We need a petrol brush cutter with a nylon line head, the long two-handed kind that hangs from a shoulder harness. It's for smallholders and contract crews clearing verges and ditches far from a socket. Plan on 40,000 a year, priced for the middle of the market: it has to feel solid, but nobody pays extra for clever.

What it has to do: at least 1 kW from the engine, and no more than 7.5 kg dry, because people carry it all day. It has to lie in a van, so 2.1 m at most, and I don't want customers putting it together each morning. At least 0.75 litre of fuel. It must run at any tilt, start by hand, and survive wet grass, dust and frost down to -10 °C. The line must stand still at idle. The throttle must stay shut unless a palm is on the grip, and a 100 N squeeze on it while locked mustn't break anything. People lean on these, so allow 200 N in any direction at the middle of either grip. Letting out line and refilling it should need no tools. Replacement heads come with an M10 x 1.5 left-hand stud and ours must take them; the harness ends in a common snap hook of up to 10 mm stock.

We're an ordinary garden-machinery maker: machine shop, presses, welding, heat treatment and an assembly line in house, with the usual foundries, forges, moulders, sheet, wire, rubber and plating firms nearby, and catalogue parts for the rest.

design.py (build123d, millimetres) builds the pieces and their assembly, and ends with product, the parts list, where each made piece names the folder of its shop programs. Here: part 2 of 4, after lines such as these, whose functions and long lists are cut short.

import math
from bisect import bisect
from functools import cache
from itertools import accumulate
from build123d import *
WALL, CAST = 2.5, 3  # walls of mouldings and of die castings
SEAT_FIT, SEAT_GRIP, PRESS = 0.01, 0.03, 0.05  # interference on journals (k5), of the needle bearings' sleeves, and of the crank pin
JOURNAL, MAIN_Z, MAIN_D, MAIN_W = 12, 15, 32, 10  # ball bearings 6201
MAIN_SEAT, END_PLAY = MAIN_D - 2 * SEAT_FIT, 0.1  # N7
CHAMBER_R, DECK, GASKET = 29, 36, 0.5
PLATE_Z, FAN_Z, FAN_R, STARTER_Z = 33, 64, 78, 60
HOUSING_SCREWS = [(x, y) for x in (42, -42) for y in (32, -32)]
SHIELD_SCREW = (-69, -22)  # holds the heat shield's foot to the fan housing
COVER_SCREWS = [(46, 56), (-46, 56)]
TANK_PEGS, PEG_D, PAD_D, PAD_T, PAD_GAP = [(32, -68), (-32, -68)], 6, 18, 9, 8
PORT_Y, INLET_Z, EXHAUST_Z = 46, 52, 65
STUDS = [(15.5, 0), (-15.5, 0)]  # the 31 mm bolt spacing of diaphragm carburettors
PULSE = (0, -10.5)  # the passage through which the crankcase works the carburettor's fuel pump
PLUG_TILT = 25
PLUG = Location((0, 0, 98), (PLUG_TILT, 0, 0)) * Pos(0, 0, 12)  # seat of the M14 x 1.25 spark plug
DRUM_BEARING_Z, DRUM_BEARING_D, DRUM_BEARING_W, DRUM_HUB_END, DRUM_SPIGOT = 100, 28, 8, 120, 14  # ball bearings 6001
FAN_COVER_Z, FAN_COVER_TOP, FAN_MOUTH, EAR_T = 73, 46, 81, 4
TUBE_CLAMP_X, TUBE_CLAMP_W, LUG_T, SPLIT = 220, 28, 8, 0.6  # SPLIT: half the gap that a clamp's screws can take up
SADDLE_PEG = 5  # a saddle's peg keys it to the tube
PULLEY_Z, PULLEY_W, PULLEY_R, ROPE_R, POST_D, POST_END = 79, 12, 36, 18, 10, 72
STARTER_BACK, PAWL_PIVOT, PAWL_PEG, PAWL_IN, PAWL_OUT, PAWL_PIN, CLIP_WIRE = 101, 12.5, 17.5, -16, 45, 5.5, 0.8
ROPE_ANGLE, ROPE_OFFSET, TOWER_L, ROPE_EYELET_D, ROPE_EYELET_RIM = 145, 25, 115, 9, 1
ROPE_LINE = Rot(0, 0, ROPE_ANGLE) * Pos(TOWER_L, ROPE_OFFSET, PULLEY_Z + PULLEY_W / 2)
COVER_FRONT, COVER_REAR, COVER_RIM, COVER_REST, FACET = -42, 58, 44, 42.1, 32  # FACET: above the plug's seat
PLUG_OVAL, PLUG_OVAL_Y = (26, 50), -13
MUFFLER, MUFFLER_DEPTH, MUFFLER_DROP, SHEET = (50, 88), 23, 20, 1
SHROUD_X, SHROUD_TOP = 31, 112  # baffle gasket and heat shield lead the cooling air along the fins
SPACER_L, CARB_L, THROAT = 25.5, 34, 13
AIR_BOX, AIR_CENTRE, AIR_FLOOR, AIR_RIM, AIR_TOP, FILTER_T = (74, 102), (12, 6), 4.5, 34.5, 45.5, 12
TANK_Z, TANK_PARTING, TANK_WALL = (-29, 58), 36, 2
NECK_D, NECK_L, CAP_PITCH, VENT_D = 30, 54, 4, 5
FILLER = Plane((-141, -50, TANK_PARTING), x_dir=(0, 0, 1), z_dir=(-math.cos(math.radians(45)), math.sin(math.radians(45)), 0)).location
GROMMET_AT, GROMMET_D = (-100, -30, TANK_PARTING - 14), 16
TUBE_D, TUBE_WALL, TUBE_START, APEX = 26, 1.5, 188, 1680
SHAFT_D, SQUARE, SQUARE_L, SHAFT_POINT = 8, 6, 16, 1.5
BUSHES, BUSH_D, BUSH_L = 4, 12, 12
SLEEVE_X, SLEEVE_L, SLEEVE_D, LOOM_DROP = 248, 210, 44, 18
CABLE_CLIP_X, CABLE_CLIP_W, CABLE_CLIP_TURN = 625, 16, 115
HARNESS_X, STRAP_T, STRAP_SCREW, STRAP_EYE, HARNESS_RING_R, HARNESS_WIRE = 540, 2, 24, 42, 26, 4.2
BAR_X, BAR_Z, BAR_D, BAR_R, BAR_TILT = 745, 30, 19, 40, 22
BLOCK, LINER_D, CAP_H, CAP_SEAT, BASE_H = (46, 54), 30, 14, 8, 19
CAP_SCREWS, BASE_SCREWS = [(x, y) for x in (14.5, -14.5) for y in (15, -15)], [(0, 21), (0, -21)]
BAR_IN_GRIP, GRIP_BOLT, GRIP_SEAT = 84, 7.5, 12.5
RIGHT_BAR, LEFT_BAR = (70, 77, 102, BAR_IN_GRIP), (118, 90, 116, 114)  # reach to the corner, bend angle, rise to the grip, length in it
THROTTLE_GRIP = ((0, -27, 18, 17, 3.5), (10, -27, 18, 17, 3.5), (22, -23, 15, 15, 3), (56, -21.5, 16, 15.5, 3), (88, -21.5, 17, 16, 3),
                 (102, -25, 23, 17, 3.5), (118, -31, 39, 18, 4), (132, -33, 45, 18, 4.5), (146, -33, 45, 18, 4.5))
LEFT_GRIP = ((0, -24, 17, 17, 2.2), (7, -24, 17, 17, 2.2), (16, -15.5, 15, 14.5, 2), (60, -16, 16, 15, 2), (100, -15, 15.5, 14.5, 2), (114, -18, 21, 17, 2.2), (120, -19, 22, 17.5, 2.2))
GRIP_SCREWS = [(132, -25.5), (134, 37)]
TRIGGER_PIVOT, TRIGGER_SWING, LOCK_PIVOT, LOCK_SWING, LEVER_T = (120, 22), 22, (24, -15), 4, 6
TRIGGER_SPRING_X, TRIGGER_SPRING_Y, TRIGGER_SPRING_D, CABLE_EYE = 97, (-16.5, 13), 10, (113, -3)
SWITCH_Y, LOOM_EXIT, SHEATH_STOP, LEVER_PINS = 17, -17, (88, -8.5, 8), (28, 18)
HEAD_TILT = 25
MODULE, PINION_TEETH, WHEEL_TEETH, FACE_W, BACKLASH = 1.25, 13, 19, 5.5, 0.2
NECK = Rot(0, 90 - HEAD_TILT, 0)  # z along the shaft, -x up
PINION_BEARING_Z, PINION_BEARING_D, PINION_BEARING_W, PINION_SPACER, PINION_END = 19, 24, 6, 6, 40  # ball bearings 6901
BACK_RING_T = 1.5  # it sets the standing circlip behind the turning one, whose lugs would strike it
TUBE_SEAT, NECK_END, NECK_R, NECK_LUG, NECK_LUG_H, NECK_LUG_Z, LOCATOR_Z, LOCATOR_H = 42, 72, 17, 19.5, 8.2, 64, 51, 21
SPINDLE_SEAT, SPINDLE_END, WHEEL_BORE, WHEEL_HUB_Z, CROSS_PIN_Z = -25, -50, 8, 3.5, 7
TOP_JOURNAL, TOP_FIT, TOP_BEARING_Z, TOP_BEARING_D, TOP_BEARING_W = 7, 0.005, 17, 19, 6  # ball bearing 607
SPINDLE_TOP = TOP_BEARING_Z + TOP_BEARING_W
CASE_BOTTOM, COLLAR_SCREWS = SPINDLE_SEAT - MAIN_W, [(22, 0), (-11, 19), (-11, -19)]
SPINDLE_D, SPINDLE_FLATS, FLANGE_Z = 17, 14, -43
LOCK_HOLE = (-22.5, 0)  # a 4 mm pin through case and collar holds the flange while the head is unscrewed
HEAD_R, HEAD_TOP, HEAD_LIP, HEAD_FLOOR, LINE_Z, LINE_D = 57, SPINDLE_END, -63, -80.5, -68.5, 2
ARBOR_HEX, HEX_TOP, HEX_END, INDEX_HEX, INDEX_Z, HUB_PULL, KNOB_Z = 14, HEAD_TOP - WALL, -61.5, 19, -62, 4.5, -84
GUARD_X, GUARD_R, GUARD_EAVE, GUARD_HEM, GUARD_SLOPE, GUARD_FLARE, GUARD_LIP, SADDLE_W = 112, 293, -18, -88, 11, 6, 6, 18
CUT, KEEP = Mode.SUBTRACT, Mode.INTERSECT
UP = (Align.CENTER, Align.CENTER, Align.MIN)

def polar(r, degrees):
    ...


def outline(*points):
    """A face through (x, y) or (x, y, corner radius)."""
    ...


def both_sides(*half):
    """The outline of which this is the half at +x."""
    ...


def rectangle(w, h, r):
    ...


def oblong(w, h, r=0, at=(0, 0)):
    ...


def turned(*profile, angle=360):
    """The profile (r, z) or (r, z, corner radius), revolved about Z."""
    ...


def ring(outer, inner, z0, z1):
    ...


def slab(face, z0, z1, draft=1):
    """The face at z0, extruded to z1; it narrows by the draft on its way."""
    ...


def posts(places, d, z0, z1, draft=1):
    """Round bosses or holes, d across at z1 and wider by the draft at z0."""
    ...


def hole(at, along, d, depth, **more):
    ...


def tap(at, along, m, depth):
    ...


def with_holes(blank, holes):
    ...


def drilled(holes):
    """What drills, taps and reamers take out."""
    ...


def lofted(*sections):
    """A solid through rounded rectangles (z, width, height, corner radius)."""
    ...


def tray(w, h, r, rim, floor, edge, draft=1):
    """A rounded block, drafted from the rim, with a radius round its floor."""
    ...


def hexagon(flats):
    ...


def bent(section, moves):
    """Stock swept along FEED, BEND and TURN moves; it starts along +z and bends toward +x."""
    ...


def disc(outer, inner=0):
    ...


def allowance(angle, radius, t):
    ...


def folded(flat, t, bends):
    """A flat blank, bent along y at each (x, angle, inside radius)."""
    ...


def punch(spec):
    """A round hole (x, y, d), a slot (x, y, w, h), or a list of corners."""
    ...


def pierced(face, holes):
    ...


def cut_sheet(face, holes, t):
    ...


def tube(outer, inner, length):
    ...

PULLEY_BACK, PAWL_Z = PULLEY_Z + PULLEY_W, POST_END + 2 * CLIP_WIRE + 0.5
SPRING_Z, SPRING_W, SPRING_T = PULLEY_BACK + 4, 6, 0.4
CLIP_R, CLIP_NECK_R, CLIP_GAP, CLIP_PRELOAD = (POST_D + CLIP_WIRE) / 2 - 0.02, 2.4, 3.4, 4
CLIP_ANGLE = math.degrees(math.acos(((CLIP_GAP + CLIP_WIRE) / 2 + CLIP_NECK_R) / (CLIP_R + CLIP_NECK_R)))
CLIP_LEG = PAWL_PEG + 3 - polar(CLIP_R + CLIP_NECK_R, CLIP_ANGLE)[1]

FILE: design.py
CLIP_MOVES = [("FEED", CLIP_LEG), ("BEND", CLIP_ANGLE, CLIP_NECK_R), ("TURN", 180), *[("BEND", 90 + CLIP_ANGLE, CLIP_R, CLIP_PRELOAD)] * 2,
              ("TURN", 180), ("BEND", CLIP_ANGLE, CLIP_NECK_R), ("FEED", CLIP_LEG)]
# The rewind spring: half turns that widen from the pulley's hub to the housing's wall
SPRING_HOOK_R, SPRING_R, SPRING_RISE, HALF_TURNS, SPRING_PRELOAD = 2.3, 10.85, 19, 27, -40  # free, each half turn is so many degrees more open
SPRING_MOVES = [("FEED", 2), ("BEND", 90, SPRING_HOOK_R), *[("BEND", 180, SPRING_R + SPRING_RISE * k / (HALF_TURNS - 1), SPRING_PRELOAD) for k in range(HALF_TURNS)],
                ("TURN", 180), ("BEND", 180, SPRING_HOOK_R), ("FEED", 4)]
SPRING_START = (-5.6, SPRING_HOOK_R, SPRING_Z)
SPRING_POST = (SPRING_START[0] - SPRING_MOVES[0][1] + 2 * SPRING_R + SPRING_RISE, 0)


def make_drag_clip():
    with BuildPart() as clip:
        add(bent(disc(CLIP_WIRE), CLIP_MOVES))
    return clip.part


def make_rewind_spring():
    with BuildPart() as spring:
        add(bent(oblong(SPRING_T, SPRING_W), SPRING_MOVES))
    return spring.part


def tower_outline(inset=0):
    return Rot(0, 0, ROPE_ANGLE) * oblong(TOWER_L - 2 * inset, 22 - 2 * inset, 6 - inset, (TOWER_L / 2, ROPE_OFFSET))


STARTER_HOLES = [hole((ROPE_LINE * Pos(2, 0)).position, -Plane(ROPE_LINE).x_dir, ROPE_EYELET_D, 9)]


def starter_housing_moulding():
    flange, inside = STARTER_Z + 3, STARTER_BACK - WALL
    with BuildPart() as housing:
        add(slab(both_sides((49, 42.5, 9), (49, -42, 9), (45, -79, 10)), STARTER_Z, flange))
        add([turned((0, STARTER_Z), (41, STARTER_Z), (39.6, STARTER_BACK, 4), (0, STARTER_BACK)), slab(tower_outline(), STARTER_Z, PULLEY_BACK + 3, 0.6)])
        add([slab(oblong(2.2, 54, at=(x, -49)), flange, flange + 10) for x, _ in TANK_PEGS])
        add([Rot(0, 0, a) * slab(oblong(68, 1.8), STARTER_BACK, STARTER_BACK + 4) for a in (0, 60, 120)] + posts([(0, 0)], POST_D, STARTER_BACK, STARTER_BACK + 4))  # they brace the post
        add([turned((0, STARTER_Z), (38.5, STARTER_Z), (37.1, inside, 1.5), (0, inside)), slab(tower_outline(WALL), STARTER_Z, PULLEY_BACK + 0.5, 0.6)], mode=CUT)
        add(posts([(0, 0)], POST_D, inside, POST_END, 0.55) + posts(TANK_PEGS, PEG_D - 0.2, STARTER_Z, STARTER_Z - PAD_GAP + 2))
        add(posts([(0, 0)], 3.4, POST_END, POST_END + 14, 0.5) + posts([(0, 0)], 4.6, STARTER_BACK + 4, POST_END + 16.5) + posts(HOUSING_SCREWS, 5.5, STARTER_Z, flange), mode=CUT)
        add(posts([SPRING_POST], 2 * SPRING_HOOK_R - SPRING_T - 0.2, inside, PULLEY_BACK + 0.7, 0.55))  # the spring's outer end is looped round it
    return housing.part


def make_starter_housing():
    return with_holes(starter_housing_moulding(), STARTER_HOLES)


def make_starter_handle():
    with BuildPart() as handle:
        add([tray(74, 19, 7, 44, 30, 4, 3), lofted((0, 14, 13, 6), (31, 24, 13.8, 6.4)), *posts([(0, 0)], ROPE_EYELET_D - 1.4, 0, -5)])
        add([tray(74 - 2 * WALL, 14, 4.5, 44, 30 + WALL, 1.5, 3), lofted((WALL, 9.5, 8.2, 3.6), (33, 19.5, 9, 4)), *posts([(0, 0)], 3.5, WALL, -5)], mode=CUT)
    return handle.part


# ---- Top cover, built about the crank's centre with z up

def facet_point(y):
    """The height at y of the cover's flat, which lies square to the plug."""
    at = (PLUG * Pos(0, 0, FACET)).position
    return y, at.Z + (y - at.Y) * math.tan(math.radians(PLUG_TILT))


def hood(section, front, rear, edge, inset):
    """A section across the engine, closed by drafted ends with a radius; the ends pass through front and rear at the screws' height."""
    with BuildPart() as part:
        with BuildSketch(Plane.YZ):
            add(section)
            offset(amount=-inset)
        extrude(amount=99, both=True)
        for x, way in ((front + inset, 1), (rear - inset, -1)):
            split(bisect_by=Plane((x, 0, 59), z_dir=(way, 0, -0.011)))
        fillet([e for f in part.faces() if abs(f.normal_at().X) > 0.99 for e in f.edges() if e.center().Z > -20], edge - inset)
    return part.part


@cache
def cover_body(inset=0):
    main = outline((-106, -40), (*facet_point(-70), 12), (*facet_point(5), 50), (76, 138, 45), (109, 78, 70), (113, -40))
    bulge = outline((-95, -40), (-67, 110, 45), (-8, 135, 55), (54, 110, 45), (72, -40))
    return hood(main, COVER_FRONT, COVER_REAR, 7, inset) + hood(bulge, -FAN_Z - WALL, -20, 6, inset)


def cover_openings():
    """What the rim leaves free: the crankcase, on whose rear half it rests, the tail pipe, the fan housing, the carburettor."""
    rest = [(-27, COVER_RIM), (-25, COVER_REST), (25, COVER_REST), (27, COVER_RIM)]
    return [Plane.YZ * slab(outline((-130, COVER_RIM), (86, COVER_RIM), (88, -10), (130, -10), (130, -60), (-130, -60)), -99, 40, 0),
            Plane.YZ * slab(outline((-130, COVER_RIM), *rest, (101, COVER_RIM), (103, -10), (130, -10), (130, -60), (-130, -60)), 30, 99, 0),
            Plane.YZ * slab(both_sides((46.5, 64), (58, 54), (68, 40)), -FAN_Z, -PLATE_Z + 1, 0),
            Plane.YZ * slab(oblong(170, 20, at=(0, FAN_COVER_TOP - 9.5)), -99, -FAN_Z, 0),
            Plane.XZ * slab(outline((25, 86, 6), (27, 30), (-37.5, 30), (-36.5, 86, 6)), 60, 120, 0)]


def cover_baffles():
    """Two walls lead the fan's air to the cylinder, and two more keep it from passing over the fins."""
    x, y = SHROUD_X + 3, PORT_Y + 0.5
    walls = [slab(oblong(FAN_Z + 2 - x, 1.5, at=(-(FAN_Z + 1 + x) / 2, s * y)), FAN_Z + 0.5, 150, -0.55) for s in (1, -1)]
    walls += [slab(oblong(1.6, 2 * y + 4, at=(s * x, 0)), SHROUD_TOP - 3, 150, -0.55) for s in (1, -1)]
    notch = Plane.XZ * slab(outline((-54, 60), (-41, 60), (-42, 80, 4), (-53, 80, 4)), 40, 55, 0)  # for the plug lead and the stop wires
    return [(wall - notch) & cover_body(WALL / 2) for wall in walls]


def cover_louvres():
    """The cooling air leaves through the rear wall."""
    return [Plane.YZ * slab(oblong(6, 44, 3, (10 * k - 35, 84)), COVER_REAR + 1, COVER_REAR - 4, 1) for k in range(8)]


def cover_pads():
    return [Plane.YZ * slab(outline((y - 7, 47), (y + 7, 47), (y + 6.5, z + 6.5, 6), (y - 6.5, z + 6.5, 6)), -FAN_Z - 1, -FAN_Z - 4, 2) for y, z in COVER_SCREWS]


def cover_screw_holes():
    return [Plane.YZ * p for p in posts(COVER_SCREWS, 5.5, -FAN_Z - 5, -FAN_Z + 1)]


def make_top_cover():
    opening = (PLUG * Pos(0, PLUG_OVAL_Y, FACET - WALL / 2)).position
    with BuildPart() as cover:
        add([cover_body(), *cover_pads()])
        add([cover_body(WALL), *cover_openings(), *cover_screw_holes(), *cover_louvres()], mode=CUT)
        add(cover_baffles())
        add(slab(oblong(PLUG_OVAL[0], PLUG_OVAL[1] * math.cos(math.radians(PLUG_TILT)), 11, (0, opening.Y)), 100, 160, 0), mode=CUT)  # upright, along the mould's pull
        with BuildSketch(Plane.XY.offset(120)):  # vents over the muffler
            with Locations((6, 56)):
                with GridLocations(10, 1, 6, 1):
                    SlotOverall(18, 5, rotation=90)
        extrude(amount=40, mode=CUT)
    return cover.part


def make_plug_surround():
    w, h = PLUG_OVAL
    with BuildPart() as surround:
        add([tray(w + 8, h + 10, 15, 0, 2.5, 1.5), slab(oblong(w - 0.2, h - 1.6, 11.5), 0, -WALL, 0), slab(oblong(w + 1.6, h + 1, 12), -WALL, -WALL - 1.6, 25)])
        add([slab(oblong(w - 5, h - 7, 9), -5, 0, 0), *posts([(0, -PLUG_OVAL_Y)], 19, -5, 3, 0)], mode=CUT)
    return surround.part


# ---- Muffler, built from the exhaust port outward

MUFFLER_BOLTS = [(x, MUFFLER_DROP, 5.5) for x, _ in STUDS]
EXHAUST_WINDOW = (0, MUFFLER_DROP, 19, 10)
MUFFLER_FLANGE = (MUFFLER[0] + 13, MUFFLER[1] + 13, 18)
BAFFLE_HOLES = [(x, MUFFLER_DROP, 8.5) for x, _ in STUDS] + [(x, y, 6) for x in (-12, 0, 12) for y in (-14, -28)]
OUTLET, TAIL_PIPE_D, TAIL_PIPE_X = (-22, 11.5), 12, (22, COVER_REAR + 14)  # on the rear wall: along, deep; the pipe ends outside the cover
# The heat shield lies along x in the flat, downward from the exhaust port; its foot is bent in between muffler and tank
# A flange along the foot is bent down and screwed to the fan housing: the first mode, 400 Hz, lies above twice the engine's top speed
SHIELD_R, SHIELD_KNEE, SHIELD_END, SHIELD_FLANGE_X, SHIELD_FLANGE_Y = 2, 77, 126, 90, 49
SHIELD_ARC, SHIELD_OUT = allowance(90, SHIELD_R, SHEET), SHIELD_R + SHEET
SHIELD_ROOT = PLATE_Z - SHIELD_OUT  # where the flange's bend begins
SHIELD_FOOT = Pos(SHIELD_KNEE - SHIELD_ARC / 2, 0, SHIELD_OUT) * Rot(0, -90, 0) * Pos(-SHIELD_KNEE - SHIELD_ARC / 2, 0, -SHIELD_OUT)  # from the flat to the bent foot
SHIELD_SOLE = EXHAUST_Z - (SHIELD_KNEE - SHIELD_ARC / 2 + SHIELD_OUT)  # height of the foot's underside
SHIELD_EYE = (SHIELD_KNEE + SHIELD_ARC / 2 - SHIELD_SCREW[0] - PORT_Y - SHIELD_OUT, SHIELD_ROOT + SHIELD_ARC + SHIELD_SOLE - SHIELD_R - SHIELD_SCREW[1])  # the screw's hole, in the flat
SHIELD_OUTLINE = [(EXHAUST_Z - SHROUD_TOP, -SHROUD_X, 5), (SHIELD_END, -SHROUD_X, 5), (SHIELD_END, SHIELD_FLANGE_Y, 5), (SHIELD_FLANGE_X, SHIELD_FLANGE_Y, 5),
                  (SHIELD_FLANGE_X, SHIELD_ROOT - 3, 1.8), (SHIELD_FLANGE_X - 4, SHIELD_ROOT - 3, 1.8), (SHIELD_FLANGE_X - 4, SHROUD_X, 1), (EXHAUST_Z - SHROUD_TOP, SHROUD_X, 5)]
SHIELD_HOLES = [rectangle(EXHAUST_WINDOW[3], EXHAUST_WINDOW[2], 4.5), *[(0, x, 5.5) for x, _ in STUDS], (*SHIELD_EYE, 6)]
SHIELD_BENDS, SHIELD_FLANGE_BEND = [(SHIELD_KNEE, 90, SHIELD_R)], (SHIELD_ROOT + SHIELD_ARC / 2, -90, SHIELD_R)


def muffler_form(t):
    w, h = MUFFLER[0] - 2 * SHEET + 2 * t, MUFFLER[1] - 2 * SHEET + 2 * t
    with BuildPart() as form:
        add([tray(w, h, 11 + t, 0, MUFFLER_DEPTH - SHEET + t, 4 + t, 0), slab(oblong(120, 160), -10, t, 0)])
        fillet([e for e in form.edges() if abs(e.center().Z - t) < 0.01 and abs(e.center().X) < 40 and abs(e.center().Y) < 60], 5 - t)
    return form.part


def muffler_shell(holes, outlet=False):
    with BuildPart() as shell:
        add(muffler_form(SHEET))
        add(muffler_form(0), mode=CUT)
        add(slab(oblong(*MUFFLER_FLANGE), 0, 30, 0), mode=KEEP)
        add([slab(punch(h), 15, 30, 0) for h in holes], mode=CUT)
        if outlet:
            add(Plane.YZ * posts([OUTLET], TAIL_PIPE_D + 0.1, 0, -40, 0)[0], mode=CUT)
    return shell.part


def make_inner_muffler_shell():
    return muffler_shell([*MUFFLER_BOLTS, EXHAUST_WINDOW])


def make_outer_muffler_shell():
    return muffler_shell(MUFFLER_BOLTS, outlet=True)


def make_muffler_baffle():
    return cut_sheet(oblong(*MUFFLER_FLANGE), BAFFLE_HOLES, SHEET)

def make_heat_shield():
    flat, flange = pierced(outline(*SHIELD_OUTLINE), SHIELD_HOLES), Pos(SHIELD_FLANGE_X - 1, SHIELD_ROOT - 0.5) * oblong(100, 100, at=(50, 50))
    with BuildPart() as shield:
        add(folded((flat - flange).face(), SHEET, SHIELD_BENDS))
        add([SHIELD_FOOT * Rot(0, 0, 90) * s for s in folded(Rot(0, 0, -90) * (flat & flange).face(), SHEET, [SHIELD_FLANGE_BEND])])
    return shield.part


def make_tail_pipe():
    return tube(TAIL_PIPE_D, TAIL_PIPE_D - 2 * SHEET, TAIL_PIPE_X[1] - TAIL_PIPE_X[0])


# ---- Intake, built along the carburettor's throat

INTAKE_FLANGE, INTAKE_HOLES = (46, 28, 8), [(0, 0, THROAT + 1), (*PULSE, 3), *[(*p, 5.5) for p in STUDS]]


def make_intake_gasket():
    return cut_sheet(oblong(*INTAKE_FLANGE), INTAKE_HOLES, GASKET)


BAFFLE_GASKET = [(s * SHROUD_X, y, 4) for s, y in ((1, -16), (1, SHROUD_TOP - INLET_Z), (-1, SHROUD_TOP - INLET_Z), (-1, -16))]


def make_baffle_gasket():
    return cut_sheet(outline(*BAFFLE_GASKET), INTAKE_HOLES, SHEET)


def make_intake_spacer():
    with BuildPart() as spacer:
        add(slab(oblong(*INTAKE_FLANGE), 0, SPACER_L))
        add(posts([(0, 0)], THROAT, 0, SPACER_L) + posts(STUDS, 5.4, 0, SPACER_L, 0.6) + posts([PULSE], 2.6, 0, SPACER_L, 0.6), mode=CUT)
    return spacer.part


CHOKE_DROP, CHOKE_REACH = 58, 88


def make_choke_lever():
    """Built with z along the choke's shaft; the arm passes under the air box."""
    with BuildPart() as lever:
        add(slab(outline((-6, -5, 3), (CHOKE_REACH - 28, -4.5), (CHOKE_REACH - 24, -8, 2), (CHOKE_REACH, -8, 3), (CHOKE_REACH, 8, 3), (CHOKE_REACH - 24, 8, 2), (CHOKE_REACH - 28, 4.5), (-6, 5, 3)), 0, 3.5))
        add([slab(oblong(CHOKE_REACH - 8, 2.2, at=(CHOKE_REACH / 2 - 1, 0)), 3.5, 8), *posts([(0, 0)], 8, 3.5, CHOKE_DROP - 19)])
        add(slab(choke_shaft_section(0.1), CHOKE_DROP - 19, CHOKE_DROP - 29, 0.6), mode=CUT)
        add(posts([(0, 0)], 4.2, 0, CHOKE_DROP - 31.5, 0.6) + posts([(0, 0)], 2.3, 0, CHOKE_DROP - 29, 0), mode=CUT)  # for its screw
    return lever.part


def choke_shaft_section(fit=0):
    return (disc(4 + fit) & oblong(3 + fit, 9)).face()


def make_air_box():
    w, h = AIR_BOX
    with BuildPart() as box:
        with Locations(AIR_CENTRE):
            add([tray(w, h, 8, AIR_RIM, AIR_FLOOR, 3), slab(oblong(w + 2.4, h + 2.4, 9), AIR_RIM, AIR_RIM - 2)])
            add(tray(w - 4, h - 4, 6, AIR_RIM, AIR_FLOOR + WALL, 1), mode=CUT)
            add([slab(oblong(w - 4, 1.8, at=(0, y)), AIR_FLOOR + 1, AIR_RIM - FILTER_T, 0.8) for y in (-30, 22)])  # the filter lies on these
        add(slab(oblong(*INTAKE_FLANGE), AIR_FLOOR + 0.5, 0))
        add([slab(oblong(INTAKE_FLANGE[0] - 4, INTAKE_FLANGE[1] - 5, 6), AIR_FLOOR + WALL, 3), *posts([(0, 0)], THROAT, 3, 0), *posts(STUDS, 7.2, 3, 0)], mode=CUT)
    return box.part


AIR_FILTER = (AIR_BOX[0] - 3.6, AIR_BOX[1] - 3.6, 6.2)  # wedges in the drafted walls, so that no air passes its edge
CATCHES = [(s * (AIR_BOX[0] / 2 + 0.5), y) for s in (1, -1) for y in (-34, 2)]


def make_air_filter():
    return cut_sheet(oblong(*AIR_FILTER), [], FILTER_T)


def air_cover_windows(floor=AIR_RIM - 2):
    """They let the air in, and form the catches below them."""
    return [slab(oblong(4.9, 15, 0.8, (x - math.copysign(1, x), y)), AIR_TOP + 1, floor, 0.8) for x, y in CATCHES]


def make_air_box_cover():
    w, h = AIR_BOX[0] + 8.6, AIR_BOX[1] + 8.6
    with BuildPart() as cover:
        add(tray(w, h, 11, AIR_FLOOR - 2, AIR_TOP, 4))
        add(tray(w - 4.4, h - 4.4, 8.8, AIR_FLOOR - 2, AIR_TOP - 2.2, 1.8), mode=CUT)
        add(slab(oblong(42, 2.2, at=(6, h / 2 - 1.1)), AIR_FLOOR - 2, -12, 0.8))  # visor over the carburettor
        add([slab(oblong(w - 5, 1.8, at=(0, y)), AIR_TOP - 1, AIR_RIM, 0.8) for y in (-16, 28)])  # they press on the filter and the rim
        for x, y in CATCHES:
            s = math.copysign(1, x)
            add(Plane.XZ * slab(outline((x, AIR_RIM - 2), (x + 2 * s, AIR_RIM - 2), (x + 2 * s, AIR_RIM - 8), (x, AIR_RIM - 3)), -y - 6, -y + 6, 0))
        add(air_cover_windows(), mode=CUT)
    return cover.part


# ---- Fuel tank, built along the crankshaft

def helix_bead(r, depth, z, turns):
    """A rounded-off thread of CAP_PITCH on the radius r; it stands out by depth, inward if that is negative."""
    root = r - math.copysign(0.4, depth)
    section = Plane.XZ * outline((root, z - 1.15), (r + depth, z - 0.45), (r + depth, z + 0.45), (root, z + 1.15))
    return Solid.sweep(section, Edge.make_helix(CAP_PITCH, CAP_PITCH * turns, r, (0, 0, z)), is_frenet=True)


@cache
def tank_body(inset=0):
    """Outside, or less the wall inside."""
    with BuildPart() as tank:
        with BuildSketch() as section:
            add(outline((-160, -30, 12), (-84, -30, 14), (-54, -45, 20), (54, -45, 20), (66, -36, 14), (92, -36, 12), (82, -76, 30), (44, -95, 80), (-70, -97, 90), (-153, -68, 20)))
            offset(amount=-inset)
        add([slab(section.face(), TANK_PARTING, z) for z in (TANK_Z[0] + inset, TANK_Z[1] - inset)])
        fillet(tank.edges().group_by(Axis.Z)[0] + tank.edges().group_by(Axis.Z)[-1], 8 - inset)
        for face, floor in ((TANK_Z[0] + inset, PAD_GAP - PLATE_Z + inset), (TANK_Z[1] - inset, STARTER_Z - PAD_GAP - inset)):  # pockets for the pads
            r = PAD_D / 2 + 0.3 + 0.7 * inset
            add([Pos(p) * turned((0, face), (r + 0.35 * abs(face - floor), face), (r, floor, 2 + inset), (0, floor)) for p in TANK_PEGS], mode=CUT)
        if not inset:
            fillet([e for k in (0, -1) for mouth in tank.faces().sort_by(Axis.Z)[k].inner_wires() for e in mouth.edges()], 3)
        add(FILLER * posts([(0, 0)], NECK_D - 2 * inset, 0, NECK_L + inset, 0)[0])
        fillet(tank.edges(Select.NEW), 2 + inset)
    return tank.part


TANK_HOLES = [hole((GROMMET_AT[0], GROMMET_AT[1] + 1, GROMMET_AT[2]), (0, -1, 0), GROMMET_D, 12)]
THREAD_Z = NECK_L - 10


def make_fuel_tank():
    with BuildPart() as tank:
        add([tank_body(), FILLER * helix_bead(NECK_D / 2, 1, THREAD_Z, 1.5)])
        add([tank_body(TANK_WALL), *drilled(TANK_HOLES)], mode=CUT)
    return tank.part


CAP_GASKET_T, CAP_RIM = 2, NECK_L - 13
CAP_FLOOR = NECK_L + 0.8 * CAP_GASKET_T


def make_fuel_cap():
    floor, bore = CAP_FLOOR, NECK_D + 2.3
    with BuildPart() as cap:
        add(turned((0, CAP_RIM), (20, CAP_RIM), (19.6, floor + WALL, 1.5), (0, floor + WALL)))
        with PolarLocations(0, 8):  # ribs for the fingers
            add(slab(oblong(4, 6, 1.5, (19.8, 0)), CAP_RIM, floor + 0.5))
        add(posts([(0, 0)], bore - 0.1, CAP_RIM, floor, 0.8) + posts([(0, 0)], VENT_D, floor, floor + WALL, 0), mode=CUT)
        add(helix_bead(bore / 2 + 0.1, -0.9, THREAD_Z - 1.3, 1.5))
    return cap.part


def make_cap_gasket():
    return cut_sheet(disc(NECK_D + 2), [(0, 0, NECK_D - 10)], CAP_GASKET_T)


def make_tank_pad():
    return cut_sheet(disc(PAD_D), [(0, 0, PEG_D - 0.3)], PAD_T)


HOSE_D, HOSE_X = 5, 3.6


def make_tank_grommet():
    r = GROMMET_D / 2
    with BuildPart() as grommet:
        add(turned((0, 3), (r + 3, 3, 1), (r + 3, 0), (r + 0.8, 0), (r + 0.8, -TANK_WALL - 0.3), (r + 2, -TANK_WALL - 0.6), (r + 2, -TANK_WALL - 1.4), (r - 0.5, -6), (0, -6)))
        add(posts([(HOSE_X, 0), (-HOSE_X, 0)], HOSE_D - 0.5, -6, 3, 0), mode=CUT)
    return grommet.part


# ---- Shaft, built from the engine forward

TUBE_L = APEX - TUBE_SEAT - TUBE_START
SHAFT_START = DRUM_HUB_END + 1 - SQUARE_L
SHAFT_L = APEX - PINION_END - 1 + SQUARE_L - SHAFT_START
TUBE_HOLES = [hole((0, TUBE_D / 2, x - TUBE_START), (0, -1, 0), d, depth)  # for the gearbox's locating screw, and the pegs of guard saddle and tube clamp
              for x, d, depth in ((APEX - LOCATOR_Z, 5.2, 6), (APEX - GUARD_X, SADDLE_PEG, 6), (TUBE_CLAMP_X, SADDLE_PEG, TUBE_D + 3))]
SLEEVE_HOLES = [(0, 0, TUBE_D - 0.8), (0, -LOOM_DROP, 6)]
SLEEVE_DROP = 2.5


def make_shaft_tube():
    return with_holes(tube(TUBE_D, TUBE_D - 2 * TUBE_WALL, TUBE_L), TUBE_HOLES)


def make_drive_shaft():
    with BuildPart() as shaft:
        Cylinder(SHAFT_D / 2, SHAFT_L, align=UP)
        chamfer(shaft.edges().filter_by(GeomType.CIRCLE), SHAFT_POINT)
        with BuildSketch(Plane.XY, Plane.XY.offset(SHAFT_L - SQUARE_L)):
            Circle(SHAFT_D)
            Rectangle(SQUARE, SQUARE, mode=CUT)
        extrude(amount=SQUARE_L, mode=CUT)
    return shaft.part


def make_bush_carrier():
    r, bore = TUBE_D / 2 - TUBE_WALL + 0.4, BUSH_D / 2 - 0.2  # squeezed by a tenth between tube and bush, which a lip at each end holds
    with BuildPart() as carrier:
        add(turned((4.6, -1), (r - 2.2, -6), (r - 1, -6), (r, 0), (r, BUSH_L), (r - 1, BUSH_L + 2), (bore, BUSH_L + 2), (bore - 0.25, BUSH_L + 0.7), (bore, BUSH_L), (bore, 0), (4.6, 0)))  # a funnel leads the shaft in
    return carrier.part


def make_hip_sleeve():
    return cut_sheet(Pos(0, -SLEEVE_DROP) * disc(SLEEVE_D), SLEEVE_HOLES, SLEEVE_L)


def make_cable_clip():
    with BuildPart() as clip:
        with BuildSketch():
            Circle(TUBE_D / 2 + WALL)
            add(oblong(12, 24, 6, (0, 6 - LOOM_DROP)))
            add([punch(h) for h in SLEEVE_HOLES], mode=CUT)
        extrude(amount=CABLE_CLIP_W)
    return clip.part


# The harness strap lies along x in the flat, from its lower end to its eye
STRAP_ANGLE, STRAP_R, STRAP_LAND, STRAP_W = 65, 2, 2.7, 20
STRAP_GAP = polar(TUBE_D / 2 + STRAP_R + STRAP_T, STRAP_ANGLE)[0] - polar(STRAP_LAND, STRAP_ANGLE)[1] - STRAP_R - STRAP_T  # half the gap that the screws can take up
STRAP_HEEL = polar(TUBE_D / 2 + STRAP_R + STRAP_T, STRAP_ANGLE)[1] + polar(STRAP_LAND, STRAP_ANGLE)[0]  # where the flat tabs begin
STRAP_BEND_X = allowance(STRAP_ANGLE, TUBE_D / 2, STRAP_T) + STRAP_LAND + allowance(STRAP_ANGLE, STRAP_R, STRAP_T) / 2
STRAP_SHIFT = STRAP_BEND_X + allowance(STRAP_ANGLE, STRAP_R, STRAP_T) / 2 - STRAP_HEEL  # how much longer each half is in the flat
STRAP_BENDS = [(-STRAP_BEND_X, STRAP_ANGLE, STRAP_R), (0, -2 * STRAP_ANGLE, TUBE_D / 2), (STRAP_BEND_X, STRAP_ANGLE, STRAP_R)]
STRAP_HOLES = [(-STRAP_SCREW - STRAP_SHIFT, 0, 6.6), (STRAP_SCREW + STRAP_SHIFT, 0, 6.6), (STRAP_EYE + STRAP_SHIFT, 0, HARNESS_WIRE + 2.5)]
STRAP_OUTLINE = [(x, y, 8) for x, y in ((-STRAP_SCREW - STRAP_SHIFT - 9, -STRAP_W / 2), (STRAP_EYE + STRAP_SHIFT + 8, -STRAP_W / 2), (STRAP_EYE + STRAP_SHIFT + 8, STRAP_W / 2), (-STRAP_SCREW - STRAP_SHIFT - 9, STRAP_W / 2))]
RING_MOVES = [("BEND", 179.7, HARNESS_RING_R)] * 2  # it is sprung open to take the two straps, and its ends are then butt-welded; the bead is left out


def make_harness_strap():
    with BuildPart() as strap:
        add(folded(pierced(outline(*STRAP_OUTLINE), STRAP_HOLES), STRAP_T, STRAP_BENDS))
    return strap.part


def make_harness_ring():
    with BuildPart() as part:
        add(bent(disc(HARNESS_WIRE), RING_MOVES))
    return part.part


# ---- Handlebar

BLOCK_MID = 17.5
BLOCK_HOLES = [tap((*p, BAR_Z - SPLIT), (0, 0, -1), 6, 15.5) for p in CAP_SCREWS] + [tap((*p, SPLIT), (0, 0, 1), 6, 12.5) for p in BASE_SCREWS]


def tube_pockets():
    """They leave five ribs, which bear on half the liner's length and bite into it."""
    half = [(20, 24, 1.5), (5.5, 24, 1.5), (5.5, 17, 1.5), (10.5, 17, 1.5)]
    plans = outline(*half, *[(x, -y, r) for x, y, r in half[::-1]]), oblong(4.8, 28, 1.5, (4.3, 0))
    return [Rot(0, 0, a) * slab(plan, SPLIT, BASE_H - CAST, 2) for a in (0, 180) for plan in plans]


def bar_pockets(face, floor):
    """They lie beside the bars' seat, which runs the clamp's whole length."""
    return [slab(oblong(7, 13, 2, (s * 16.5, 0)), face, floor, 2.5) for s in (1, -1)]


def tube_trough(z):
    return Plane.YZ * slab(Pos(0, z) * disc(LINER_D), -40, 40, 0)


def bar_trough(z):
    return Plane.XZ * slab(Pos(0, z) * disc(BAR_D), -40, 40, 0)


def clamp_cap(height, hollows, screws, seat):
    with BuildPart() as cap:
        add(tray(*BLOCK, 5, SPLIT, height, 1.5, 1.5))
        add([*hollows, *posts(screws, 6.6, SPLIT, seat, 1)], mode=CUT)
    return cap.part


def make_bar_clamp_cap():
    return clamp_cap(CAP_H, [bar_trough(0), *bar_pockets(SPLIT, CAP_H - CAST), *posts(CAP_SCREWS, 10.8, CAP_H, CAP_SEAT, 2)], CAP_SCREWS, CAP_SEAT)


def make_bar_clamp_base():
    return clamp_cap(BASE_H, [tube_trough(0), *tube_pockets()], BASE_SCREWS, BASE_H)


@cache
def bar_clamp_block_casting():
    with BuildPart() as block:
        add([slab(oblong(BLOCK[0] + 0.8, BLOCK[1] + 0.8, 5.4), BLOCK_MID, z, 1.5) for z in (SPLIT, BAR_Z - SPLIT)])
        add([*tube_pockets(), *bar_pockets(BAR_Z - SPLIT, BLOCK_MID + 1.5), tube_trough(0), bar_trough(BAR_Z)], mode=CUT)
        add([slab(oblong(8, 3.6, 1.5, (x * 16, y * 22.5)), BAR_Z - SPLIT, BLOCK_MID + 1.5, 2.5) for x in (1, -1) for y in (1, -1)], mode=CUT)
        add(posts(CAP_SCREWS, 3.8, BAR_Z, BLOCK_MID + 3, 2) + posts(BASE_SCREWS, 3.8, 0, BLOCK_MID - 4, 2), mode=CUT)  # cored for the taps
    return block.part


def make_bar_clamp_block():
    return with_holes(bar_clamp_block_casting(), BLOCK_HOLES)


def make_clamp_liner():
    r, bore, x = LINER_D / 2, TUBE_D / 2 - 0.2, BLOCK[0] / 2 + 0.6
    with BuildPart() as liner:
        add(Rot(0, 90, 0) * turned((bore, -x - 3), (r + 3, -x - 3), (r + 3, -x), (r, -x), (r, x), (r + 3, x), (r + 3, x + 3), (bore, x + 3)))
        split(bisect_by=Plane.XY.offset(SPLIT))
    return liner.part


def bar_moves(reach, angle, rise, in_grip):
    lead = BAR_R * math.tan(math.radians(angle / 2))
    return [("FEED", reach - lead - 0.5), ("BEND", angle, BAR_R), ("FEED", rise - lead + in_grip)]


def grip_place(reach, angle, rise, _):
    """Where the grip's foot sits on its bar: x along the bar, y along the bar's own y."""
    return Pos(0, 0, reach - 0.5) * Rot(0, angle - 90, 0) * Pos(rise, 0, 0)


BAR_BOLT = Plane(grip_place(*RIGHT_BAR) * Pos(GRIP_BOLT, 0, BAR_D / 2))
BAR_HOLES = [hole(BAR_BOLT.origin, -BAR_BOLT.z_dir, 5.2, BAR_D + 4)]


def handlebar(shape):
    with BuildPart() as bar:
        add(bent(disc(BAR_D, BAR_D - 2 * TUBE_WALL), bar_moves(*shape)))
    return bar.part


def make_right_bar():
    return with_holes(handlebar(RIGHT_BAR), BAR_HOLES)


def make_left_bar():
    return handlebar(LEFT_BAR)


# ---- Grips: x along the bar, y forward, parted at z = 0

def grip_section(x, y0, y1, high, n):
    """Half a full-cornered oval across the grip, leaning in from the parting by the draft."""
    y, half, lean = (y0 + y1) / 2, (y1 - y0) / 2, 0.04 * high
    turns = [k * math.pi / 400 for k in range(401)]
    rise = [math.sin(t) ** (2 / n) if 0 < k < 400 else 0 for k, t in enumerate(turns)]
    fine = [Vector(x, y + (half - lean * r) * math.copysign(abs(math.cos(t)) ** (2 / n), math.cos(t)), high * r) for t, r in zip(turns, rise)]
    run = [0, *accumulate((b - a).length for a, b in zip(fine, fine[1:]))]
    spots = [(bisect(run, s := run[-1] * k / 12) - 1, s) for k in range(1, 12)]
    points = [fine[0], *(fine[i] + (fine[i + 1] - fine[i]) * ((s - run[i]) / (run[i + 1] - run[i])) for i, s in spots), fine[-1]]
    ways = [Vector(0, -lean, way * high).normalized() * (run[-1] / 12) for way in (1, -1)]
    return Wire([Edge.make_spline(points, ways, parameters=list(range(13)), scale=False), Edge.make_line(fine[-1], fine[0])])


@cache
def grip_body(rows, inset=0):
    """The half of a grip above the parting, or the room inside a wall of that inset."""
    length, sections = rows[-1][0], []
    for k in range(21):
        x = -2 + (length + 4) * k / 20
        near = [[a + (b - a) * (u - p[0]) / (q[0] - p[0]) for a, b in zip(p, q)] for u in (min(max(x + d, 0), length - 0.01) for d in (-5, 0, 5)) for p, q in zip(rows, rows[1:]) if p[0] <= u < q[0]]
        _, y0, y1, high, n = (sum(v) / 3 for v in zip(*near))
        rear, front = (inset * math.hypot(1, (near[2][i] - near[0][i]) / 10) for i in (1, 2))
        sections.append(Pos(0, 0, -inset / 5) * grip_section(x, y0 + rear, y1 - front, high - 0.8 * inset, n))
    return (Solid.make_loft(sections) & slab(oblong(length - 2 * inset, 200, at=(length / 2, 0)), -1, 30, 1.5)).solid()


def along_bar(y, d, x0, x1):
    return Plane.YZ * posts([(y, 0)], d, x0, x1, 0)[0]


def grip_pockets(heads):
    """What is sunk from outside: seats for the screws' heads on one shell, for the nut on the other."""
    return posts([(GRIP_BOLT, 0)], 9.4, 20, GRIP_SEAT) + posts(GRIP_SCREWS, 7.2, 20, 5) if heads else [Pos(GRIP_BOLT, 0) * slab(hexagon(8.5), 20, GRIP_SEAT)]


def grip_notches():
    """What opens the rim: the bar, the loom, the levers and the switch."""
    windows, top = [oblong(66, 12, at=(69, -22)), outline((82, 8), (113, 25), (120, 46), (82, 46))], THROTTLE_GRIP[-1][0]
    return [along_bar(0, BAR_D, -5, BAR_IN_GRIP + 0.5), along_bar(LOOM_EXIT, 6, -5, 6), *[slab(w, -1, 6.2, 2) for w in windows],
            slab(oblong(8, 13.7, at=(top, SWITCH_Y)), -1, 4.25), slab(oblong(2, 18, at=(top - 2.8, SWITCH_Y)), -1, 4.25)]

def grip_shell(heads):
    """The shell above the parting; heads: it takes the screws' heads, and its partner their threads."""
    with BuildPart() as inner:
        add(posts(GRIP_SCREWS, 10, 20, 0) + posts([(GRIP_BOLT, 0)], 14, 20, 6))
        add(slab(oblong(2.2, 24, at=(BAR_IN_GRIP - 8, 7)), 20, 0, 0.8))  # bears on the bar
        add(posts([TRIGGER_PIVOT, LOCK_PIVOT], 8, 20, LEVER_T / 2 + 0.3) + posts(TRIGGER_STOPS[:1], 4, 20, 0, 0.6))
        add(slab(Pos(TRIGGER_STOPS[1]) * oblong(10.4, 4.4, 2.2, (3, 0)), 20, 0, 0.6))  # takes the finger's full pull
        x, y, z = SHEATH_STOP  # the throttle cable's sheath ends on this fork
        add(slab(oblong(2.8, 10, at=(x + 1.3, y)), 20, LEVER_T / 2 + 0.3, 0.6) - slab(oblong(6, 1.9, at=(x, y)), 0, z + 1, 0.6))
        add(grip_body(THROTTLE_GRIP, WALL / 2), mode=KEEP)
    with BuildPart() as shell:
        add(grip_body(THROTTLE_GRIP))
        add(grip_body(THROTTLE_GRIP, WALL), mode=CUT)
        add(inner.part)
        add(grip_notches() + grip_pockets(heads) + posts([(GRIP_BOLT, 0)], 5.4, 0, GRIP_SEAT), mode=CUT)
        add(posts(GRIP_SCREWS, 3.8, 0, 5) if heads else posts(GRIP_SCREWS, 2.8, 0, 12, 0.5), mode=CUT)
        add(posts([TRIGGER_PIVOT], 4.2, 0, LEVER_PINS[0] / 2 + 0.3, 0.55) + posts([LOCK_PIVOT], 4.2, 0, LEVER_PINS[1] / 2 + 0.3, 0.55), mode=CUT)
    return shell.part


def make_throttle_grip_right():
    return grip_shell(True).mirror(Plane.XY)


def make_throttle_grip_left():
    return grip_shell(False)


def left_grip_bore():
    return along_bar(0, BAR_D - 1, -25, LEFT_BAR[3])


def make_left_grip():
    with BuildPart() as grip:
        add(grip_body(LEFT_GRIP))
        mirror(about=Plane.XY)
        add(left_grip_bore(), mode=CUT)
    return grip.part


def lever(plate, pad, pivot, peg_y):
    """A plate that turns on a steel pin, with a wide pad for the hand and a peg for the spring."""
    with BuildPart() as part:
        add([slab(plate, 0, LEVER_T / 2), slab(pad, 0, 5.5), *posts([pivot], 8.6, 0, LEVER_T / 2)])
        add(posts([pivot], 4.2, LEVER_T / 2, 0), mode=CUT)
        mirror(about=Plane.XY)
        add(Plane.ZX * posts([(0, TRIGGER_SPRING_X)], 3.8, peg_y[0], peg_y[1], 0)[0])
    return part.part


# The trigger's arm pulls the cable; its post meets the interlock's finger until the palm has pushed that forward
TRIGGER_STOPS = [(108, 0), tuple(Vector(TRIGGER_PIVOT) + Vector(-2, -12).rotate(Axis.Z, TRIGGER_SWING))[:2]]


def make_trigger():
    y = TRIGGER_SPRING_Y[1]
    plate = outline((122, 24), (113, 31), (90, 37), (93, 27, 3), (TRIGGER_SPRING_X - 6, y, 1), (110, y), (110, -6, 2), (125, -6, 0.8), (125, -2.5, 0.8), (116, -2.5), (116, 15), (121, 19))
    pad = outline((114, 29), (114, 32), (100, 33, 20), (88, 41, 1), (86.5, 38.5, 1), (99, 30, 20))
    return lever(plate, pad, TRIGGER_PIVOT, (y + 1, y - 5)) - posts([CABLE_EYE], 2, -LEVER_T, LEVER_T, 0)


def make_interlock_lever():
    y, front = TRIGGER_SPRING_Y[0], -BAR_D / 2 - (BAR_IN_GRIP - LOCK_PIVOT[0]) * math.sin(math.radians(LOCK_SWING))
    plate = outline((24, -11), (46, -11.8), (72, front), (88, front), (91, y), (104, y), (107, -15.3), (136.5, -15.3, 1), (136.5, -6, 1), (125.5, -6, 0.8), (125.5, -2.5, 0.8), (142.5, -2.5, 2), (142.5, -20.5, 2),
                    (100, -20.5), (98, -25), (40, -22), (37, -19.2), (24, -19))
    pad = outline((39, -20.5), (99, -24), (99, -27, 1), (68, -26.5, 100), (39, -23.5, 1))
    pocket = slab(outline((46, -20.4, 1.5), (96, -23.3, 1.5), (96, -19.3, 1.5), (46, -16.4, 1.5)), LEVER_T / 2, LEVER_T / 4)  # cores out the plate beside the pad
    return lever(plate, pad, LOCK_PIVOT, (y - 1, y + 5)) - [pocket, pocket.mirror(Plane.XY)]


# ---- Gearbox, built about the apex of its gears with z along the spindle

SHAFT_ANGLE = math.radians(90 - HEAD_TILT)  # the wheel lies above the pinion, so that the head turns anticlockwise, seen from above
PINION_CONE = math.atan(math.sin(SHAFT_ANGLE) / (WHEEL_TEETH / PINION_TEETH + math.cos(SHAFT_ANGLE)))
WHEEL_CONE, CONE_L = SHAFT_ANGLE - PINION_CONE, MODULE * PINION_TEETH / 2 / math.sin(PINION_CONE)


def on_back_cone(cone, height, share=1):
    """(r, z) at a height above the pitch cone at the teeth's heel, or at a share of that distance from the apex."""
    return share * (CONE_L * math.sin(cone) + height * math.cos(cone)), share * (CONE_L * math.cos(cone) - height * math.sin(cone))


def crown(cone):
    """The two ends of the land that blunts the teeth's outer corner."""
    r, z = on_back_cone(cone, MODULE)
    return [(r - 0.3, z - 0.3 * z / r), (r - 0.31, z + 0.31 * math.tan(cone))]


def bevel_gear(teeth, cone, back):
    """Straight bevel teeth of 20 degrees about +z, apex at the origin; back: the profile behind them."""
    pitch_r, toe, involute = CONE_L * math.tan(cone), 1 - FACE_W / CONE_L, lambda a: math.tan(a) - a
    gap = (math.pi * MODULE + BACKLASH) / 4 / pitch_r - involute(math.radians(20))
    flank = [(h, (pitch_r + h) * (gap + involute(math.acos(min(1, pitch_r * math.cos(math.radians(20)) / (pitch_r + h)))))) for h in (-1.2 * MODULE, 0, 1.2 * MODULE)]
    flank[0] = (flank[0][0], flank[0][1] - 0.05)  # draft below the base circle
    wires = []
    for share in (toe - 0.04, 1.05):
        left, right = ([Vector(*polar(r, math.degrees(side * w * share / r)), z) for h, w in flank for r, z in [on_back_cone(cone, h, share)]] for side in (1, -1))
        wires.append(Wire([Edge.make_three_point_arc(*left), Edge.make_line(left[2], right[2]), Edge.make_three_point_arc(*right[::-1]), Edge.make_line(right[0], left[0])]))
    root = on_back_cone(cone, -1.5 * MODULE, toe)
    with BuildPart() as gear:
        add(turned((0, root[1]), root, on_back_cone(cone, MODULE, toe), *crown(cone), *back))
        with PolarLocations(0, teeth):
            add(Solid.make_loft(wires, ruled=True), mode=CUT)
    return gear.part


PINION_CLIP_Z = PINION_BEARING_Z + 2 * PINION_BEARING_W + PINION_SPACER
BORE_CLIP_Z = PINION_CLIP_Z + BACK_RING_T
PINION_HEEL, WHEEL_HEEL = on_back_cone(PINION_CONE, -MODULE), on_back_cone(WHEEL_CONE, -2 * MODULE)
PINION_COLLAR = [PINION_HEEL, (PINION_HEEL[0] - 0.03, PINION_BEARING_Z)]


@cache
def pinion_blank():
    with BuildPart() as pinion:
        add(bevel_gear(PINION_TEETH, PINION_CONE, [*PINION_COLLAR, (6.3, PINION_BEARING_Z), (6.09, PINION_END), (0, PINION_END)]))
        add([slab(oblong(SQUARE + 0.4, SQUARE + 0.4, 0.8), PINION_END, PINION_END - SQUARE_L, 0.55), *posts([(0, 0)], 4, PINION_END, 0, 0.55)], mode=CUT)
    return pinion.part


def make_bevel_pinion():
    with BuildPart() as pinion:
        add(pinion_blank())
        add([ring(16, JOURNAL + SEAT_FIT, PINION_BEARING_Z, PINION_END), ring(16, 11.5, PINION_CLIP_Z, PINION_CLIP_Z + 1.1)], mode=CUT)
    return pinion.part


CROSS_PIN_HOLE = hole((0, -8, CROSS_PIN_Z), (0, 1, 0), 3, 18)


@cache
def wheel_blank():
    with BuildPart() as wheel:
        add(bevel_gear(WHEEL_TEETH, WHEEL_CONE, [WHEEL_HEEL, (5.45, WHEEL_HEEL[1]), (5.4, TOP_BEARING_Z), (0, TOP_BEARING_Z)]))
        add(posts([(0, 0)], 12.8, WHEEL_HEEL[1] - 2, WHEEL_HUB_Z, 0.6))
        add(posts([(0, 0)], WHEEL_BORE - 0.6, TOP_BEARING_Z, WHEEL_HUB_Z, 0.6), mode=CUT)
    return wheel.part


def make_bevel_wheel():
    with BuildPart() as wheel:
        add(wheel_blank())
        add(posts([(0, 0)], WHEEL_BORE, WHEEL_HUB_Z, TOP_BEARING_Z, 0) + drilled([CROSS_PIN_HOLE]), mode=CUT)
    return wheel.part


SPINDLE_TAP = tap((0, 0, SPINDLE_END), (0, 0, 1), 10, 12.5)  # M10 x 1.5 left-hand for the head's arbor, so that the load tightens it


def spindle_profile(stock=0):
    top, seat, journal = (TOP_JOURNAL + TOP_FIT) / 2 + stock, WHEEL_BORE / 2 - 0.01, (JOURNAL + SEAT_FIT) / 2 + stock
    return [(top - 0.4, SPINDLE_TOP), (top, SPINDLE_TOP - 0.7), (top, TOP_BEARING_Z), (seat, TOP_BEARING_Z), (seat, WHEEL_HUB_Z), (5.7, WHEEL_HUB_Z), (5.7, SPINDLE_SEAT + 4),
            (journal, SPINDLE_SEAT + 3), (journal, CASE_BOTTOM), (SPINDLE_D / 2, CASE_BOTTOM), (SPINDLE_D / 2, SPINDLE_END)]


def make_spindle():
    with BuildPart() as spindle:
        add(turned((0, SPINDLE_TOP), *spindle_profile(), (0, SPINDLE_END)))
        add([slab(oblong(4, 20, at=(s * (SPINDLE_FLATS / 2 + 2), 0)), FLANGE_Z, SPINDLE_END, 0) for s in (1, -1)], mode=CUT)
        add([ring(14, 11.5, SPINDLE_SEAT, SPINDLE_SEAT + 1.1), *drilled([SPINDLE_TAP, CROSS_PIN_HOLE])], mode=CUT)  # groove for DIN 471 12 x 1
    return spindle.part


def on_neck(x, y, z, way):
    return (NECK * Pos(x, y, z)).position, Vector(way).rotate(Axis.Y, 90 - HEAD_TILT)


GREASE_PLUG = Location((0, 21, 4), (-90, 0, 0))
GEAR_CASE_HOLES = [tap(*on_neck(-LOCATOR_H, 0, LOCATOR_Z, (1, 0, 0)), 5, 10), tap(GREASE_PLUG.position, (0, -1, 0), 6, 12),
                   *[hole(*on_neck(-NECK_LUG_H, y, NECK_LUG_Z, (1, 0, 0)), 5.5, LUG_T + 1.9) for y in (NECK_LUG, -NECK_LUG)],
                   *[tap(*on_neck(NECK_LUG_H, y, NECK_LUG_Z, (-1, 0, 0)), 5, LUG_T + 1.7) | {"depth": LUG_T + 2} for y in (NECK_LUG, -NECK_LUG)],
                   *[tap((*p, CASE_BOTTOM), (0, 0, 1), 4, 8) for p in COLLAR_SCREWS], hole((*LOCK_HOLE, CASE_BOTTOM), (0, 0, 1), 4.2, 9)]


def gear_case_core():
    """The sand core for wheel and pinion, with its two prints."""
    seat, top, bore = MAIN_D / 2 - 1, TOP_BEARING_D / 2 - 0.9, PINION_BEARING_D / 2 - 1
    wheel = turned((0, CASE_BOTTOM - 16), (seat, CASE_BOTTOM - 16), (seat, SPINDLE_SEAT - 0.5), (14.6, SPINDLE_SEAT - 0.5), (14.4, -1), (13.5, 14.8), (11, TOP_BEARING_Z - 0.1),
                   (top, TOP_BEARING_Z), (top, SPINDLE_TOP + 0.8), (0, SPINDLE_TOP + 0.8))
    return wheel + NECK * turned((0, 6), (bore - 0.6, 6), (bore - 0.6, PINION_BEARING_Z + 0.5), (bore, PINION_BEARING_Z + 1), (bore, TUBE_SEAT + 1), (bore + 1, TUBE_SEAT + 1), (bore + 1, NECK_END + 16), (0, NECK_END + 16))


@cache
def gear_case_casting():
    with BuildPart() as neck:
        add(turned((0, 0), (NECK_R - 1.5, 0), (NECK_R - 1, TUBE_SEAT - 8), (NECK_R, TUBE_SEAT), (NECK_R, NECK_END + 1), (0, NECK_END + 1.8)))
        add(Plane.YZ * posts([(0, LOCATOR_Z)], 10, -10, -LOCATOR_H, 0)[0])
        add([Rot(0, 0, a) * Plane.ZX.location * slab(oblong(12, 2 * NECK_LUG_H + 0.4, 1, (NECK_LUG_Z, 0)), 0, NECK_LUG + 5.5, 0.8) for a in (0, 180)])
        add([Rot(0, 0, a) * Plane.ZX.location * slab(oblong(54, 3.6, 1.8, (NECK_END, 0)), NECK_LUG + 6, 0, 2) for a in (0, 180)], mode=CUT)  # the slits
    with BuildPart() as case:
        add(turned((0, CASE_BOTTOM - 2), (27, CASE_BOTTOM - 1), (27, CASE_BOTTOM + 5.5, 1), (20.2, CASE_BOTTOM + 6, 2), (19, -1), (14.6, 27.2, 2.5), (0, 27.5)))
        add([NECK * neck.part, GREASE_PLUG * posts([(0, 0)], 10.5, -9, 0, 2)[0]])
        add(gear_case_core(), mode=CUT)
    return case.part


def make_gear_case():
    with BuildPart() as case:
        add(gear_case_casting())
        add([slab(disc(60), CASE_BOTTOM, CASE_BOTTOM - 3, 0), *posts([(0, 0)], MAIN_SEAT, CASE_BOTTOM, SPINDLE_SEAT, 0), *drilled(GEAR_CASE_HOLES)], mode=CUT)
        add(posts([(0, 0)], TOP_BEARING_D - SEAT_FIT, TOP_BEARING_Z - 1, SPINDLE_TOP + 0.3, 0), mode=CUT)
        add([NECK * s for s in [*posts([(0, 0)], PINION_BEARING_D - SEAT_FIT, PINION_BEARING_Z, NECK_END, 0), *posts([(0, 0)], TUBE_D, TUBE_SEAT, NECK_END, 0), slab(disc(40), NECK_END, NECK_END + 3, 0),
                                ring(25.2, 1, BORE_CLIP_Z, BORE_CLIP_Z + 1.3)]], mode=CUT)  # the groove is for DIN 472 24 x 1.2
    return case.part


def make_anti_wrap_collar():
    z = CASE_BOTTOM
    with BuildPart() as collar:
        add(turned((13, z), (29, z, 1), (30.47, z - 10), (30.5, z - 12), (28.3, z - 12), (27.2, z - CAST), (13.2, z - CAST)))
        add(posts([*COLLAR_SCREWS, LOCK_HOLE], 4.5, z - CAST, z, 2), mode=CUT)
    return collar.part


def flange_socket():
    return (disc(SPINDLE_D + 0.2) & oblong(SPINDLE_FLATS + 0.2, 20)).face()


def make_drive_flange():
    with BuildPart() as flange:
        add(turned((0, FLANGE_Z), (12, FLANGE_Z), (12, HEAD_TOP + 4), (25, HEAD_TOP + 4), (25, HEAD_TOP), (0, HEAD_TOP)))
        add([slab(face, FLANGE_Z, HEAD_TOP, 0) for face in (flange_socket(), oblong(10, 5, 2.5, (LOCK_HOLE[0] - 2.5, 0)))], mode=CUT)
    return flange.part


# ---- Line head

ARBOR_TOP, ARBOR_END = SPINDLE_END + 10, KNOB_Z - 13  # M10 and M8 are both left-hand, so that the ground's drag tightens the knob too


def make_head_arbor():
    with BuildPart() as arbor:
        add(turned((0, ARBOR_TOP), (5, ARBOR_TOP), (5, KNOB_Z), (4, KNOB_Z), (4, ARBOR_END), (0, ARBOR_END)))
        add(slab(hexagon(ARBOR_HEX), HEX_TOP, HEX_END, 0))  # clamps the housing against spindle and flange
    return arbor.part
